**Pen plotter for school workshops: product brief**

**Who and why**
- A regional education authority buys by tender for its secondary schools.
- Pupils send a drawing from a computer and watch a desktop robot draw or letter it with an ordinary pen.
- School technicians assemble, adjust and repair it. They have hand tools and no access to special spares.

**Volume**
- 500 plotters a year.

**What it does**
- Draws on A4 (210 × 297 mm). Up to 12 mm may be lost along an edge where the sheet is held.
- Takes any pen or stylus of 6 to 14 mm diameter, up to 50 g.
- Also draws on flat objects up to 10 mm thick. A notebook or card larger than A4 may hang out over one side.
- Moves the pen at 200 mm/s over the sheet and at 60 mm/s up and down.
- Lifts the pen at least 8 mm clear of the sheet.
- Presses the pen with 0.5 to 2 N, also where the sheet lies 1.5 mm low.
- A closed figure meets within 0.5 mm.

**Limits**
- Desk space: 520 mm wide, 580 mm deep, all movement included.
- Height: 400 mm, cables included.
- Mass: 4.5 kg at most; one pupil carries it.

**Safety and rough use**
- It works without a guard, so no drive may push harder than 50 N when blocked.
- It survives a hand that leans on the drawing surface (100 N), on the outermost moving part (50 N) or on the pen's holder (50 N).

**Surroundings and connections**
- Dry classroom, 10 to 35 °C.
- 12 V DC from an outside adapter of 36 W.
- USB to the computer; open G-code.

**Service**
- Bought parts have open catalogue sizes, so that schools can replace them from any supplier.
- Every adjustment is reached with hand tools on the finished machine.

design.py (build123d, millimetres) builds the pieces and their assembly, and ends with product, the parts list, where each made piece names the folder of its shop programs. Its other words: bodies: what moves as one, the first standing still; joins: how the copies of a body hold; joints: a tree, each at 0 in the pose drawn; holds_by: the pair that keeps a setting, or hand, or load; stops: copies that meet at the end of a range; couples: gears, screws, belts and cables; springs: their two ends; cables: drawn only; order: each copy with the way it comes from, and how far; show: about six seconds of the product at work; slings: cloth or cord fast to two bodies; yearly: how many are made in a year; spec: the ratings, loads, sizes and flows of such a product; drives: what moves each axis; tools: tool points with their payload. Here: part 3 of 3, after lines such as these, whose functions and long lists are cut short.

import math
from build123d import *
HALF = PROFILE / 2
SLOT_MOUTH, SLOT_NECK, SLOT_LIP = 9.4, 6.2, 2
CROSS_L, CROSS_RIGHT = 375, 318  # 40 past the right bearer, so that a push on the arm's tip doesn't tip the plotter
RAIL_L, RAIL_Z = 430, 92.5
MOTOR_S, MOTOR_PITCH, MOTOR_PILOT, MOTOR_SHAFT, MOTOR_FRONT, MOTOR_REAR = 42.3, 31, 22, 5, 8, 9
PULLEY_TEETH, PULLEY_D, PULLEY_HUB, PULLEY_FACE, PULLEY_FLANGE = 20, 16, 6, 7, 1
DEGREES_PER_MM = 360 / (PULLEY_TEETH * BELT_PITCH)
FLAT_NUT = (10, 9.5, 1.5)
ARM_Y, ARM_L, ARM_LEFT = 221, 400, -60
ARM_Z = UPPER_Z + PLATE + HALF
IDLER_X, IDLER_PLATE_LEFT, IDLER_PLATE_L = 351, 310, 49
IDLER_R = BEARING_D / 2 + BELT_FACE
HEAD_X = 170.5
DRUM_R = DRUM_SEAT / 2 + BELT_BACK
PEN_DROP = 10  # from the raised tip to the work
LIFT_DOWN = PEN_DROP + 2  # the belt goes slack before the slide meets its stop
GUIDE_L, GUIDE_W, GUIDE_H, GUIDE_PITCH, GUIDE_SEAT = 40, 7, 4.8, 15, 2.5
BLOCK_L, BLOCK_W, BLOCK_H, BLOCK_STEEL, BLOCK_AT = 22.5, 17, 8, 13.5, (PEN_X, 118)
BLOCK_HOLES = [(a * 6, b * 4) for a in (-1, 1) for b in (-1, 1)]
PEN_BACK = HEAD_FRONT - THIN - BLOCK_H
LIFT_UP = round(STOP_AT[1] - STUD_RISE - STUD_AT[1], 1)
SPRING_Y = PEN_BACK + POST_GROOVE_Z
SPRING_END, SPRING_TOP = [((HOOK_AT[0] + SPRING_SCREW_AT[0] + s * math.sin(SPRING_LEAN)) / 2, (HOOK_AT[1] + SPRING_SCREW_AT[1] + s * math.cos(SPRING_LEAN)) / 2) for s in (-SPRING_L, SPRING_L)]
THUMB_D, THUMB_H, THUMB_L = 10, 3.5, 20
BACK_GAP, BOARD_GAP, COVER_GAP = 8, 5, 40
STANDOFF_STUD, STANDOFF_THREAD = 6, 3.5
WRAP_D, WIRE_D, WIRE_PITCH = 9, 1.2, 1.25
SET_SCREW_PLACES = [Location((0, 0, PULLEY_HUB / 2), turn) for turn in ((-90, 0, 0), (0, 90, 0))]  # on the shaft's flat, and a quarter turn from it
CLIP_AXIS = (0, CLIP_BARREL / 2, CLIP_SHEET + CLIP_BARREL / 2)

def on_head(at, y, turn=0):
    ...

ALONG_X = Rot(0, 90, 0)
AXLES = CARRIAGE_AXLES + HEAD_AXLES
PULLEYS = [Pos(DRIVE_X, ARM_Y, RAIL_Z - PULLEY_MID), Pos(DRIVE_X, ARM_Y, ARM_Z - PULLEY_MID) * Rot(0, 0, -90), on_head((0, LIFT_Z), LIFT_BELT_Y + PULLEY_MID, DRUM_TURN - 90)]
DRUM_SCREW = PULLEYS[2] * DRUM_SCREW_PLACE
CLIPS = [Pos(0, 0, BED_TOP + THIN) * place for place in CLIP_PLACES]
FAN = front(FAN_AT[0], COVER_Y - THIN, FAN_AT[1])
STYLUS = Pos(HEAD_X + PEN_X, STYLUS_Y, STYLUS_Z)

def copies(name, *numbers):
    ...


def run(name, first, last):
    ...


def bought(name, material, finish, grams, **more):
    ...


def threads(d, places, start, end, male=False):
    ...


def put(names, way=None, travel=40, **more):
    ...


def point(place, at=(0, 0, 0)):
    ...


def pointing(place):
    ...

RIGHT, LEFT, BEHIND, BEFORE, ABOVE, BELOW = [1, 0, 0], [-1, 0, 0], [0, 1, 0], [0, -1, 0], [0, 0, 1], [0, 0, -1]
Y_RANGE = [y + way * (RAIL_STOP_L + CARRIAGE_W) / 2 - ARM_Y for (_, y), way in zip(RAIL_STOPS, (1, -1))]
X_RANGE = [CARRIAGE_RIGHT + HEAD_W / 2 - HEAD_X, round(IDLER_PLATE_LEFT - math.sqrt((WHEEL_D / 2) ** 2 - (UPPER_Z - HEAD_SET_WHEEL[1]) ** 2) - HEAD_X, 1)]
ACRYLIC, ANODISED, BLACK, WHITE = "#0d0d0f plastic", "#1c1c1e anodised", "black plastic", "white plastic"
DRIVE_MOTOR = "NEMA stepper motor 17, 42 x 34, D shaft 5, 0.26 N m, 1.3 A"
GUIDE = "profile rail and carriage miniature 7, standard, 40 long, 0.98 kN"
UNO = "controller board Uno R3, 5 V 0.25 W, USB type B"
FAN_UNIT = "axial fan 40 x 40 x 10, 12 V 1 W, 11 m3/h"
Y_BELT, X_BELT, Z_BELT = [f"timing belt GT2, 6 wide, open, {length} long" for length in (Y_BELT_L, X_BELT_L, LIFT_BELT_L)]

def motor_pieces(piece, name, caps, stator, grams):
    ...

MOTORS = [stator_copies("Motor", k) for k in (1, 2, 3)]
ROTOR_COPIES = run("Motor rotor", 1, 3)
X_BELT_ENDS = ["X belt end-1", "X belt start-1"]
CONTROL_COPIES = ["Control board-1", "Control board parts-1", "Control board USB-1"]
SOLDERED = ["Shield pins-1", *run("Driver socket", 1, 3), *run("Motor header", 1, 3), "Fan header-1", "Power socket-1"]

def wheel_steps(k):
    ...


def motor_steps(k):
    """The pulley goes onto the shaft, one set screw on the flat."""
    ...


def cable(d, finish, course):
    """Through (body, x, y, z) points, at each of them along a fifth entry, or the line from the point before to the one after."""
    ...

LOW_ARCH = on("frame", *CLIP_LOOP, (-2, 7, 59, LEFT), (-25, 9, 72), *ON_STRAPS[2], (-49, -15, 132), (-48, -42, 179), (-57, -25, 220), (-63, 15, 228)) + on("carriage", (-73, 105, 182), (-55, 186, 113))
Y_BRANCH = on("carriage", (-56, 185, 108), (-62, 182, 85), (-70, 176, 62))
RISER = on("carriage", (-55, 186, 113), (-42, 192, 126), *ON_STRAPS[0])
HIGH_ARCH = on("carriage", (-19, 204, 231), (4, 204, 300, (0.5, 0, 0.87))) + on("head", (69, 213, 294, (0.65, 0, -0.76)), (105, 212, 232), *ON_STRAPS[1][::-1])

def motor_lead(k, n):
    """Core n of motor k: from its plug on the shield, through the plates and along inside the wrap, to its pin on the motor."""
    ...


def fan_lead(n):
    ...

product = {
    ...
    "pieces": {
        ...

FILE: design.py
        # Screws without a lock nut or jam nut come with a dry locking patch, and the posts' studs get one; a liquid locker would craze the acrylic.
        **{name: {"bought": size, "finish": "zinc steel"} for size, names in {
            "ISO7380 M3x6": ["Holder screw"], "ISO7380 M3x10": ["Post screw", "Cover screw"],
            "ISO7380 M5x8": ["Bracket screw"], "ISO7380 M5x10": ["Joining screw", "Arm screw", "Rail stop screw"], "ISO7380 M5x12": ["End plate screw"], "ISO7380 M5x20": ["Rail screw"],
            "ISO7380 M5x25": ["Idler axle"], "ISO7380 M5x35": ["Head axle"], "ISO7380 M5x45": ["Carriage axle"],
            "ISO7045 M2x10": ["Block screw"], "ISO7045 M3x4": ["Spare screw"], "ISO7045 M3x8": ["Lift motor screw"], "ISO7045 M3x10": ["Arm strap screw", "Spring screw"],
            "ISO7045 M3x12": ["Bed screw", "Clip screw", "Drum screw", "Head strap screw", "End strap screw"], "ISO7045 M3x16": ["Fan screw"], "ISO7045 M3x20": ["Back screw"],
            "ISO7045 M3x25": ["Cable clip screw"], "ISO7045 M3x30": ["X motor screw"], "ISO7045 M4x10": ["Foot screw"], "ISO4017 M5x35": ["Set axle"],
            "ISO4762 M2x6": ["Guide screw"], "ISO4762 M2.5x4": ["Board screw"], "ISO4762 M3x8": ["Y motor screw"], "ISO4026 M3x5": ["Set screw"], "ISO4026 M5x5": ["Clamp screw"],
            "ISO4032 M2.5": ["Standoff nut"], "ISO4032 M3": ["Clip nut", "Back nut", "Fan nut", "Drum nut"], "ISO4035 M3": ["Spring nut", "Stop nut"], "CLINCH M3": ["Thumb nut"],
            "ISO10511 M3": ["Strap nut"], "ISO7040 M5": ["Axle nut"], "ISO7089 M3": ["Stop washer"], "ISO7089 M5": ["Axle washer", "Nut washer", "End plate washer", "Rail washer"]}.items() for name in names},
        **{name: bought("large or penny washer ISO7093 M5, 15 x 1, zinc steel", "mild steel S235", "zinc steel", 1.2) for name in ("Arm washer", "Set axle washer")},
        "Clamp nut": bought("flat slide-in T-nut M5 for 20 series V-slot, 10 x 9.5 x 1.5, steel", "mild steel S235", "zinc steel", 1, threads=threads(5, [(0, 0)], 1.5 - SLOT_LIP, -FLAT_NUT[2] - SLOT_LIP)),
        "Idler nut": bought("low nylon-insert nut DIN 985 M5", "mild steel S235", "zinc steel", 1.1, threads=threads(5, [(0, 0)], 0, 5)),
        **{name: bought(f"drop-in T-nut M{d} for 20 series V-slot, steel", "mild steel S235", "zinc steel", 1.2, threads=threads(d, [(0, 0)], 1.3 - SLOT_LIP, -3.1 - SLOT_LIP)) for name, d in (("Joining nut", 5), ("End plate nut", 5), ("Arm nut", 5), ("Bracket nut", 5), ("Rail stop nut", 5), ("Foot nut", 4), ("Bed nut", 3))},
        "Thumb screw": bought("knurled thumb screw M3 x 20, head 10, black steel", "mild steel S235", "blackened steel", 3.2, threads=threads(3, [(0, 0)], 0, -THUMB_L, male=True)),
        "Cover post": bought("hexagon standoff M3 x 40, female, black nylon", "PA6", BLACK, 1.1, threads=threads(3, [(0, 0)], 0, 8) + threads(3, [(0, 0)], COVER_GAP, COVER_GAP - 8)),
        "Back spacer": bought("round spacer M3 x 8, bore 3.2, outside 6, nylon", "PA6", BLACK, 0.2),
        "Board standoff": bought("male-female hexagon standoff M2.5 x 5 + 6, 5 across flats, black nylon", "PA6", BLACK, 0.15, threads=threads(2.5, [(0, 0)], 0, -STANDOFF_STUD, male=True) + threads(2.5, [(0, 0)], BOARD_GAP, BOARD_GAP - STANDOFF_THREAD)),
        "Wheel shim": bought("shim ring 5 x 8 x 1, brass", "brass C260", "brass", 0.25),
        "Wheel outer ring": bought("ball bearing 625-2RS, 5 x 16 x 5", "bearing steel 100Cr6", "steel", 3.6),
        "Wheel inner ring": bought("ball bearing 625-2RS, 5 x 16 x 5", "bearing steel 100Cr6", "steel", 1.4),
        "Idler outer ring": bought("flanged ball bearing F625-2RS, 5 x 16 x 5", "bearing steel 100Cr6", "steel", 4),
        "Idler inner ring": bought("flanged ball bearing F625-2RS, 5 x 16 x 5", "bearing steel 100Cr6", "steel", 1.4),
        "Guide rail": bought(GUIDE, "stainless steel 420", "steel", 9),

        "Guide block": bought(GUIDE, "stainless steel 420", "steel", 10, threads=threads(2, BLOCK_HOLES, BLOCK_H, BLOCK_H - 2.5)),
        "Foot": bought("rubber foot 18 x 15 with a steel washer inside, for a screw M4", "rubber", "black rubber", 3),
        "End cap": bought("end cap for profile 20 x 20, slot 6, black nylon", "PA6", BLACK, 1.6),
        "Corner bracket": bought("corner bracket for profile 20, 20 x 20 x 17, aluminium", "aluminium A380", "aluminium", 6.4),
        "Clip base": bought("clipboard clip 100, wire bail with spring, black steel", "steel DC01", "black paint", 22),
        "Clip bail": bought("clipboard clip 100, wire bail with spring, black steel", "spring steel", "black paint", 4.2),
        "Cable clip": bought("P-clip 9, for a screw M3, nylon", "PA6", BLACK, 0.5),
        "Lead band": bought("rubber band 3 wide", "rubber", "#e0a040 rubber", 0.1),
        "Cable tie": bought("nylon cable tie 2.5 wide, 80 N, trimmed", "PA6", BLACK, 0.12),
        "Pulley": bought("GT2 timing pulley with 20 teeth and hub, for belt 6, bore 5", "aluminium 6061-T6", "aluminium", 4.7, threads=[{"male": False, "d": 3, "pitch": 0.5, "from": point(place, (0, 0, PULLEY_D / 2)), "to": point(place, (0, 0, MOTOR_SHAFT / 2))} for place in SET_SCREW_PLACES]),
        "Y belt": bought(Y_BELT, "rubber", "black rubber", 3.6, flexible=True),
        "Y belt bight": bought(Y_BELT, "rubber", "black rubber", 1.2, flexible=True),
        "X belt": bought(X_BELT, "rubber", "black rubber", 6.8, flexible=True),
        **{name: bought(X_BELT, "rubber", "#b06a3c rubber", 0.6, flexible=True) for name in ("X belt end", "X belt start")},
        "Lift belt": bought(Z_BELT, "rubber", "#b06a3c rubber", 0.5, flexible=True),
        **motor_pieces("Motor", DRIVE_MOTOR, "black paint", "black paint", (42, 88, 20, 9, 6, 0.5, 48)),
        "Motor plug": bought("plug JST PH, 6 ways, 2 A", "PA6", WHITE, 0.5),
        "Control board": bought(UNO, "FR4", "#1c4c9c plastic", 12),
        "Control board parts": bought(UNO, "PA6", BLACK, 8),
        "Control board USB": bought(UNO, "steel DC01", "nickel", 5),
        "Shield strips": bought("pin header set for Uno R3, 2.54, 32 pins, 3 A", "PA6", BLACK, 0.6),
        "Shield pins": bought("pin header set for Uno R3, 2.54, 32 pins, 3 A", "brass C260", "nickel", 1.3),
        "Driver socket": bought("pin sockets 2 x 8, 2.54, 3 A", "PA6", BLACK, 1.4),
        "Driver": bought("stepper driver module A4988, 8 to 35 V, 1.5 A, 1 W", "FR4", "#1c7c3c plastic", 1.8),
        "Heat sink": bought("heat sink 9 x 9 x 5, self-adhesive", "aluminium 6063-T6", "aluminium", 0.6),
        "Motor header": bought("header JST XH, 4 ways, 3 A", "PA6", WHITE, 0.5),
        "Header plug": bought("plug JST XH, 4 ways, 3 A", "PA6", WHITE, 0.5),
        "Fan header": bought("header JST XH, 2 ways, 3 A", "PA6", WHITE, 0.3),
        "Fan plug": bought("plug JST XH, 2 ways, 3 A", "PA6", WHITE, 0.3),
        "Power socket": bought("DC socket 5.5 x 2.1 for a board, 12 V 5 A", "PA6", BLACK, 2),
        "Fan frame": bought(FAN_UNIT, "PBT-GF30", BLACK, 9),
        "Fan rotor": bought(FAN_UNIT, "PBT-GF30", BLACK, 6),
        "Mat": bought("cutting mat A4, 220 x 300 x 3", "PVC", "#222426 plastic", 260),
        "Phone": bought("mobile phone in its case", "PC", BLACK, 160, prop=True),
        "Phone screen": bought("mobile phone in its case", "glass", "#b4a4dc plastic", 16, prop=True),
        "Stylus": bought("touch stylus 6.4 x 119", "aluminium 6061-T6", "#c8141e paint", 6),
        "Stylus ends": bought("touch stylus 6.4 x 119", "ABS", BLACK, 0.5),
    },
    "bodies": {
        "frame": [],
        "carriage": ["Carriage plate-1", "Arm plate-1", *MOTORS[0], *MOTORS[1], *run("Motor plug", 1, 2), *run("Y motor screw", 1, 4), *run("Motor spacer", 1, 4), *run("X motor screw", 1, 4),
                     *run("Carriage axle", 1, 4), *run("Wheel inner ring", 1, 8), *run("Wheel shim", 1, 12), *run("Wheel spacer", 1, 6), *run("Eccentric", 1, 2), *run("Axle washer", 1, 4), *run("Nut washer", 1, 4), *run("Axle nut", 1, 4),
                     "Y belt bight-1", "Arm-1", *run("Arm washer", 1, 2), *run("Arm screw", 1, 4), *run("Arm nut", 1, 4), "Idler plate-1", "Idler axle-1", "Idler spacer-1", *run("Idler inner ring", 1, 2), "Idler nut-1", "X belt-1",
                     "Corner bracket-1", "Bracket screw-1", "Bracket nut-1", "Cable strap-1", "Arm strap screw-1", "Strap nut-1"],
        "head": ["Head plate-1", *MOTORS[2], "Motor plug-3", *run("Lift motor screw", 1, 2), *run("Head axle", 1, 2), "Set axle-1", *run("Wheel inner ring", 9, 14), *run("Wheel shim", 13, 21), *run("Wheel spacer", 7, 8), "Eccentric-3", *run("Axle washer", 5, 6), "Set axle washer-1", *run("Nut washer", 5, 7), *run("Axle nut", 5, 7),
                 "Cable strap-2", "Head strap screw-1", "Strap nut-2", "Spring screw-1", "Spring nut-1", "Spare screw-1", "Slide spring-1", "Stop post-1", "Stop washer-1", "Stop nut-1",
                 "Guide packer-1", "Guide block-1", *run("Block screw", 1, 4), *X_BELT_ENDS, *run("Cable tie", 1, 2)],
        "slide": ["Pen plate-1", "Guide rail-1", *run("Guide screw", 1, 3), *run("Post", 1, 2), "Spring post-1", "Lift belt-1", "Cable tie-3", "Pen holder-1", *run("Holder screw", 1, 2), "Thumb nut-1", "Thumb screw-1", "Stylus-1", "Stylus ends-1"],
        **{f"wheel {k}": [f"V-wheel-{k}", *run("Wheel outer ring", 2 * k - 1, 2 * k)] for k in range(1, 8)},
        **{f"{axis} rotor": [ROTOR_COPIES[k], f"Pulley-{k + 1}", *run("Set screw", 2 * k + 1, 2 * k + 2)] for k, axis in enumerate("yx")},
        "z rotor": [ROTOR_COPIES[2], "Lift drum-1", "Set screw-5", "Drum screw-1", "Drum nut-1"],
        "idler": run("Idler outer ring", 1, 2),
        "fan": ["Fan rotor-1"],
        "left bail": ["Clip bail-1"],
        "rear bail": ["Clip bail-2"],
    },
    "joins": [
        *[[f"Wheel outer ring-{n}", f"V-wheel-{(n + 1) // 2}", "press"] for n in range(1, 15)],
        *[[f"End cap-{n + 1}", f"Cross member-{n % 2 + 1}", "press"] for n in range(4)],
        ["Thumb nut-1", "Pen holder-1", "press"],
        ["Mat-1", "Bed-1", "rests"], ["Phone-1", "Mat-1", "rests"],
        # Each end of the X belt is looped through its slot in the head plate and pulled tight
        *[[name, "Head plate-1", "linked"] for name in X_BELT_ENDS],
        *[[f"Cable tie-{k + 1}", name, "tie"] for k, name in enumerate(X_BELT_ENDS)], ["Cable tie-3", "Lift belt-1", "tie"],
        *[[name, "Shield-1", "solder"] for name in SOLDERED],
        *[[name, CONTROL_COPIES[0], "solder"] for name in CONTROL_COPIES[1:]],  # as sold
        *[[f"Heat sink-{k}", f"Driver-{k}", "glue"] for k in (1, 2, 3)],  # by its own adhesive pad
        # Plugs, drivers and the shield are plugged in: sprung contacts hold them, and they pull out by hand
        *[join for k in (1, 2, 3) for join in ([f"Motor plug-{k}", MOTORS[k - 1][-1], "press"], [f"Driver-{k}", f"Driver socket-{k}", "press"], [f"Header plug-{k}", f"Motor header-{k}", "press"])],
        ["Shield pins-1", "Control board parts-1", "press"], ["Fan plug-1", "Fan header-1", "press"],
    ],
    "joints": [
        {"name": "y", "type": "slide", "on": "frame", "moves": "carriage", "at": [0, ARM_Y, RAIL_Z], "axis": BEHIND, "range": Y_RANGE},
        {"name": "x", "type": "slide", "on": "carriage", "moves": "head", "at": [HEAD_X, ARM_Y, ARM_Z], "axis": RIGHT, "range": X_RANGE},
        {"name": "z", "type": "slide", "on": "head", "moves": "slide", "at": point(on_head(BLOCK_AT, PEN_BACK + GUIDE_H / 2)), "axis": ABOVE, "range": [-LIFT_DOWN, LIFT_UP]},  # the tip lands on the work before the lower stop
        *[{"name": f"wheel {k + 1}", "type": "hinge", "on": "carriage" if k < 4 else "head", "moves": f"wheel {k + 1}", "at": point(axle), "axis": pointing(axle)} for k, axle in enumerate(AXLES)],
        *[{"name": f"{axis} rotor", "type": "hinge", "on": body, "moves": f"{axis} rotor", "at": point(place), "axis": pointing(place)} for axis, body, place in zip("yxz", ("carriage", "carriage", "head"), PULLEYS)],
        {"name": "idler", "type": "hinge", "on": "carriage", "moves": "idler", "at": [IDLER_X, ARM_Y, ARM_Z], "axis": ABOVE},
        {"name": "fan", "type": "hinge", "on": "frame", "moves": "fan", "at": point(FAN), "axis": BEFORE},  # its own motor runs it while 12 V is on
        # The spring in each clip's barrel shuts its bail on the paper; it is part of the bought clip and isn't drawn
        *[{"name": name, "type": "hinge", "on": "frame", "moves": name, "at": point(place, CLIP_AXIS), "axis": pointing(place * ALONG_X), "range": [0, 50], "holds_by": [f"Clip base-{k + 1}", f"Clip bail-{k + 1}"]} for k, (name, place) in enumerate(zip(("left bail", "rear bail"), CLIPS))],
    ],
    "stops": [
        *[{"joint": "y", "at": at, "between": ["Carriage plate-1", f"Rail stop-{k + 1}"]} for k, at in enumerate(Y_RANGE)],
        {"joint": "x", "at": X_RANGE[0], "between": ["Head plate-1", "Arm plate-1"]}, {"joint": "x", "at": X_RANGE[1], "between": ["V-wheel-7", "Idler plate-1"]},
        {"joint": "z", "at": -LIFT_DOWN, "between": ["Spring post-1", "Stop post-1"]}, {"joint": "z", "at": LIFT_UP, "between": ["Post-2", "Stop post-1"]},
    ],
    "couples": [
        # The Y belt is fast at both ends, and the pulley walks along it like a pinion on a rack, 40 a turn.
        {"follows": "y rotor", "drive": "y", "ratio": DEGREES_PER_MM, "between": ["Y belt-1", "Pulley-1"], "belt": "Y belt bight-1"},
        # The X pulley pulls the head by the belt, 40 a turn, and the idler only runs along.
        {"follows": "x rotor", "drive": "x", "ratio": DEGREES_PER_MM, "between": ["X belt start-1", "Pulley-2"], "belt": "X belt-1"},
        {"follows": "idler", "drive": "x", "ratio": round(math.degrees(1 / IDLER_R), 2), "between": ["X belt end-1", "Idler outer ring-1"], "belt": "X belt-1"},
        # The lift belt is no loop: it is clamped to the drum and winds on, so it only lifts, and goes slack once the tip is on the work
        {"follows": "z rotor", "drive": "z", "ratio": round(math.degrees(1 / DRUM_R), 2), "between": ["Lift belt-1", "Lift drum-1"], "belt": "Lift belt-1"},
        *[{"follows": f"wheel {k}", "drive": "y" if k < 5 else "x", "between": [f"V-wheel-{k}", "Rail-1" if k < 5 else "Arm-1"], "friction": True} for k in range(1, 8)],
    ],
    "slings": [["Lift belt-1", "z rotor", "slide"]],
    "springs": [{"copy": "Slide spring-1", "from": ["head", point(on_head(SPRING_TOP, SPRING_Y))], "to": ["slide", point(on_head(SPRING_END, SPRING_Y))]}],
    # Peak is the holding torque at the pulley's radius (0.26 N m; the lift motor gives 0.2 N m at 1 A); half of it is left at speed.
    "drives": [{"joint": axis, "by": [MOTORS[k][1], ROTOR_COPIES[k]], "rated": peak // 2, "peak": peak, "speed": speed} for k, (axis, peak, speed) in enumerate((("y", 40, 200), ("x", 40, 200), ("z", 30, 60)))],
    "tools": [{"on": "Pen holder-1", "at": point(STYLUS), "payload_kg": 0.05}],
    # 12 V, 3 A: an outside adapter, by the shield's DC socket and a 3 A fuse, to the three drivers (100 uF each) and the fan header; 1.6 A in all. A 5 A diode behind the fuse shorts a reversed adapter.
    # A second diode feeds the control board's VIN one way only: an adapter in that board's own socket runs its logic and nothing else.
    # 5 V, 0.1 A: the control board's regulator, by its headers, to the drivers' logic. The computer's USB lead brings the G-code.
    # Y motor: driver 1 (step D3, direction D6), header 1, four cores through the low arch and the branch; 1.3 A a phase.
    # X motor: driver 2 (D2, D5), header 2, four cores through the low arch and the riser; 1.3 A a phase.
    # Lift motor: driver 3 (D4, D7), header 3, four cores through both arches; set to 1 A a phase.
    # Fan: 12 V, 0.08 A from the fan header, a red and a black core through the cover.
    # Stop: the shield's button takes the control board's RESET low, and a 10 k pull-up on the enable line (D8) then switches all drivers off.
    # There are no encoders, brakes or limit switches. Cores of 0.25 mm2 and plugs of 2 A and more bear the motors' peak current.
    "cables": [
        cable(WRAP_D, BLACK, LOW_ARCH), cable(WRAP_D - 1, BLACK, Y_BRANCH), cable(WRAP_D - 1, BLACK, RISER + HIGH_ARCH),
        *[motor_lead(k, n) for k in range(3) for n in range(4)], fan_lead(0), fan_lead(1),
    ],
    # M5 threads that clamp acrylic get 0.5 N m, so that it bears under 15 MPa; those through the end plates 0.8 N m, and those on metal 2 N m.
    # Once a carriage is on its profile, its eccentrics are set and its axle nuts tightened; an 8 spanner from below holds the head's set axle, behind the pen plate.
    # The Y belt is clamped at the front, pulled to 12 N by its rear tail and clamped there; the X belt is tied, and its idler plate drawn out to the same pull.
    # Last, the arm is squared to the rail at its two screws, and levelled to the bed at the end plates' lower screws; a key reaches all of them on the finished machine.
    "order": [
        put(run("Bed bearer", 1, 2)),
        put(run("Joining nut", 5, 8) + run("Bed nut", 1, 4), BEFORE, RAIL_L),
        put("Cross member-1", BEFORE), put("Cross member-2", BEHIND),
        put(run("Joining nut", 1, 4) + run("Foot nut", 1, 4) + run("End plate nut", 1, 4), RIGHT, CROSS_L),
        put(run("Joining plate", 1, 4), BELOW), put(run("Joining screw", 1, 8), BELOW),
        put(run("Foot", 1, 4), BELOW), put(run("Foot screw", 1, 4), BELOW),
        put(run("End cap", 1, 2), LEFT), put(run("End cap", 3, 4), RIGHT),
        put("End plate-2", BEHIND), put(run("End plate washer", 3, 4), BEHIND), put(run("End plate screw", 3, 4), BEHIND),
        {"group": "rail", "steps": [put("Rail-1"), put(["Clamp nut-2", "Rail stop nut-2"], BEHIND), put("Rail stop-2", BELOW), put("Rail stop screw-2", BELOW)]},
        put("@rail", ABOVE), put(run("Rail washer", 3, 4), BEHIND), put(run("Rail screw", 3, 4), BEHIND),
        *[wheel_steps(k) for k in range(1, 8)], *[motor_steps(k) for k in range(3)],
        {"group": "arm", "steps": [
            put("Arm-1"), put([*run("Arm nut", 1, 2), "Bracket nut-1"], LEFT, 110), put("Arm plate-1", BELOW), put(run("Arm washer", 1, 2), BELOW), put(run("Arm screw", 1, 2), BELOW),
            put(run("Motor spacer", 1, 4), ABOVE), put("@motor 2", ABOVE, 60), put(run("X motor screw", 1, 4), BELOW),
            put("Corner bracket-1", ABOVE), put("Bracket screw-1", ABOVE), put("Cable strap-1", BEFORE), put("Arm strap screw-1", BEFORE), put("Strap nut-1", BEHIND)]},
        {"group": "carriage", "steps": [
            put("Carriage plate-1"), put("@motor 1", BELOW), put(run("Y motor screw", 1, 4), ABOVE), put(run("Axle washer", 1, 4), BELOW), put(run("Carriage axle", 1, 4), BELOW, 50),
            put(copies("Wheel spacer", 1, 3) + run("Eccentric", 1, 2), ABOVE, 50), put(copies("Wheel shim", 1, 4, 7, 10), ABOVE),
            *[put(f"@wheel {k}", ABOVE) for k in range(1, 5)], put(copies("Wheel shim", 3, 6, 9, 12), ABOVE), put(copies("Wheel spacer", 2, 4, 5, 6), ABOVE),
            put("@arm", ABOVE), put(run("Nut washer", 1, 4), ABOVE), put(run("Axle nut", 1, 4), ABOVE)]},
        put("@carriage", BEFORE, 300),
        put(["Clamp nut-1", "Rail stop nut-1"], BEFORE), put("Rail stop-1", BELOW, 20), put("Rail stop screw-1", BELOW, 20),
        {"group": "front", "steps": [put("End plate-1"), put("Cable strap-3", BEHIND), put("End strap screw-1", BEHIND), put("Strap nut-3", BEFORE)]},
        put("@front", BEFORE), put(run("End plate washer", 1, 2) + run("Rail washer", 1, 2), BEFORE), put(run("End plate screw", 1, 2) + run("Rail screw", 1, 2), BEFORE),
        put(["Y belt-1", "Y belt bight-1"], in_place="threaded"), put("Clamp screw-1", LEFT), put("Clamp screw-2", LEFT),
        {"group": "holder", "steps": [put("Pen holder-1"), put("Thumb nut-1", BEHIND, 10)]},
        {"group": "slide", "steps": [
            put("Pen plate-1"), put([*run("Post", 1, 2), "Spring post-1"], BEHIND), put(["Guide rail-1", "Guide block-1"], BEHIND),
            put(run("Guide screw", 1, 2), BEHIND, aside={"Guide block-1": [0, 0, 16.4]}), put("Guide screw-3", BEHIND),
            put("@holder", BEFORE), put(run("Holder screw", 1, 2), BEFORE)]},
        {"group": "head", "steps": [
            put("Head plate-1"), put("Stop post-1", BEFORE), put("Stop washer-1", BEHIND), put("Stop nut-1", BEHIND), put("Cable strap-2", BEFORE), put("Head strap screw-1", BEFORE), put("Strap nut-2", BEHIND),
            put("@motor 3", BEHIND), put(["Spring nut-1", *run("Axle washer", 5, 6), "Set axle washer-1"], BEFORE), put([*run("Lift motor screw", 1, 2), "Spring screw-1", "Spare screw-1", *run("Head axle", 1, 2), "Set axle-1"], BEFORE),
            put([*run("Wheel spacer", 7, 8), "Eccentric-3"], BEHIND), put(copies("Wheel shim", 13, 16, 19), BEHIND), *[put(f"@wheel {k}", BEHIND) for k in range(5, 8)],
            put(copies("Wheel shim", 15, 18, 21), BEHIND), put(run("Nut washer", 5, 7), BEHIND), put(run("Axle nut", 5, 7), BEHIND),
            put("Guide packer-1", BEFORE), put("@slide", BEFORE), put(run("Block screw", 1, 4), BEHIND),
            put("Lift belt-1", in_place="threaded"), put("Drum nut-1", pointing(DRUM_SCREW)), put("Drum screw-1", pointing(DRUM_SCREW)), put("Cable tie-3", in_place="tied"), put("Slide spring-1", in_place="opened")]},
        put("@head", RIGHT, 230),
        put(run("Arm nut", 3, 4), RIGHT),
        {"group": "idler", "steps": [
            put("Idler plate-1"), put("Idler axle-1", BELOW), put("Idler spacer-1", ABOVE), *[put([f"Idler outer ring-{k}", f"Idler inner ring-{k}"], ABOVE) for k in (1, 2)], put("Idler nut-1", ABOVE)]},
        put("@idler", RIGHT, 60), put(run("Arm screw", 3, 4), BELOW),
        put(["X belt-1", *X_BELT_ENDS], in_place="threaded"), put(run("Cable tie", 1, 2), in_place="tied"),
        {"group": "bed", "steps": [
            put("Bed-1"), put(run("Clip pad", 1, 2), ABOVE), *[put([f"Clip base-{k}", f"Clip bail-{k}"], ABOVE) for k in (1, 2)], put(run("Clip screw", 1, 4), ABOVE), put(run("Clip nut", 1, 4), BELOW)]},
        put(run("Bed shim", 1, 2), ABOVE, 10), put("@bed", path=[[0, 0, 8], [CROSS_L, 0, 0]]), put(run("Bed screw", 1, 4), ABOVE),
        {"group": "case", "steps": [
            put("Back plate-1"), put(run("Board standoff", 1, 4), BEFORE), put(run("Standoff nut", 1, 4), BEHIND), put(run("Cover post", 1, 4), BEFORE), put(run("Post screw", 1, 4), BEHIND)]},
        put(run("Back spacer", 1, 3), BEFORE), put("@case", BEFORE), put([*run("Back screw", 1, 2), "Cable clip screw-1"], BEFORE), put("Cable clip-1", BEHIND, 20), put(run("Back nut", 1, 3), BEHIND, 20),
        put(CONTROL_COPIES, BEFORE, 50), put(run("Board screw", 1, 4), BEFORE, 50),
        {"group": "shield", "steps": [
            put("Shield-1"), put(["Shield strips-1", "Shield pins-1"], BEHIND), put(SOLDERED[1:], BEFORE), put(run("Driver", 1, 3), BEFORE), put(run("Heat sink", 1, 3), BEFORE)]},
        put("@shield", BEFORE, 50), put([*run("Header plug", 1, 3), "Fan plug-1"], BEFORE), put("Lead band-1", in_place="tied"),
        {"group": "cover", "steps": [put("Cover-1"), put(["Fan frame-1", "Fan rotor-1"], BEFORE), put(run("Fan screw", 1, 3), BEFORE), put(run("Fan nut", 1, 3), BEHIND)]},
        put("@cover", BEFORE), put(run("Cover screw", 1, 4), BEFORE),
        put("Motor plug-1", BEFORE, 15), put("Motor plug-2", RIGHT, 10), put("Motor plug-3", LEFT, 15),
        put("Mat-1", RIGHT, CROSS_L), put(["Phone-1", "Phone screen-1"], RIGHT, CROSS_L),
        put(["Stylus-1", "Stylus ends-1"], ABOVE, 130), put("Thumb screw-1", BEFORE),
    ],
    "show": [
        {"move": {"x": -25, "y": -45, "fan": 1080}, "seconds": 0.6}, {"move": {"z": -PEN_DROP}, "seconds": 0.3},
        {"move": {"x": 25, "fan": 2160}, "seconds": 0.5}, {"move": {"x": -25, "y": 50, "fan": 3240}, "seconds": 0.8}, {"move": {"x": 25, "fan": 4320}, "seconds": 0.5},
        {"move": {"z": 0}, "seconds": 0.3}, {"move": {"x": 110, "y": 150, "fan": 6480}, "seconds": 0.9},
        {"move": {"x": -45, "y": -130, "fan": 9720}, "seconds": 1.6}, {"move": {"x": 0, "y": 0, "fan": 11880}, "seconds": 0.9},
    ],
    "spec": {"size": [463, 523, 185], "grams": 3820, "volts": 12, "watts": 36, "mates": [["Carriage plate-1", "NEMA 17"], ["Arm plate-1", "NEMA 17"], ["Head plate-1", "NEMA 17"]],
             # A hand that leans on the bed, pushes on the arm's tip, or presses a pen into its holder
             "loads": [{"on": "Bed-1", "newtons": 100, "way": BELOW}, {"on": "Arm-1", "newtons": 50, "way": BELOW, "at": [ARM_LEFT + ARM_L, ARM_Y, ARM_Z + HALF]}, {"on": "Pen holder-1", "newtons": 50, "way": BELOW}]},
}
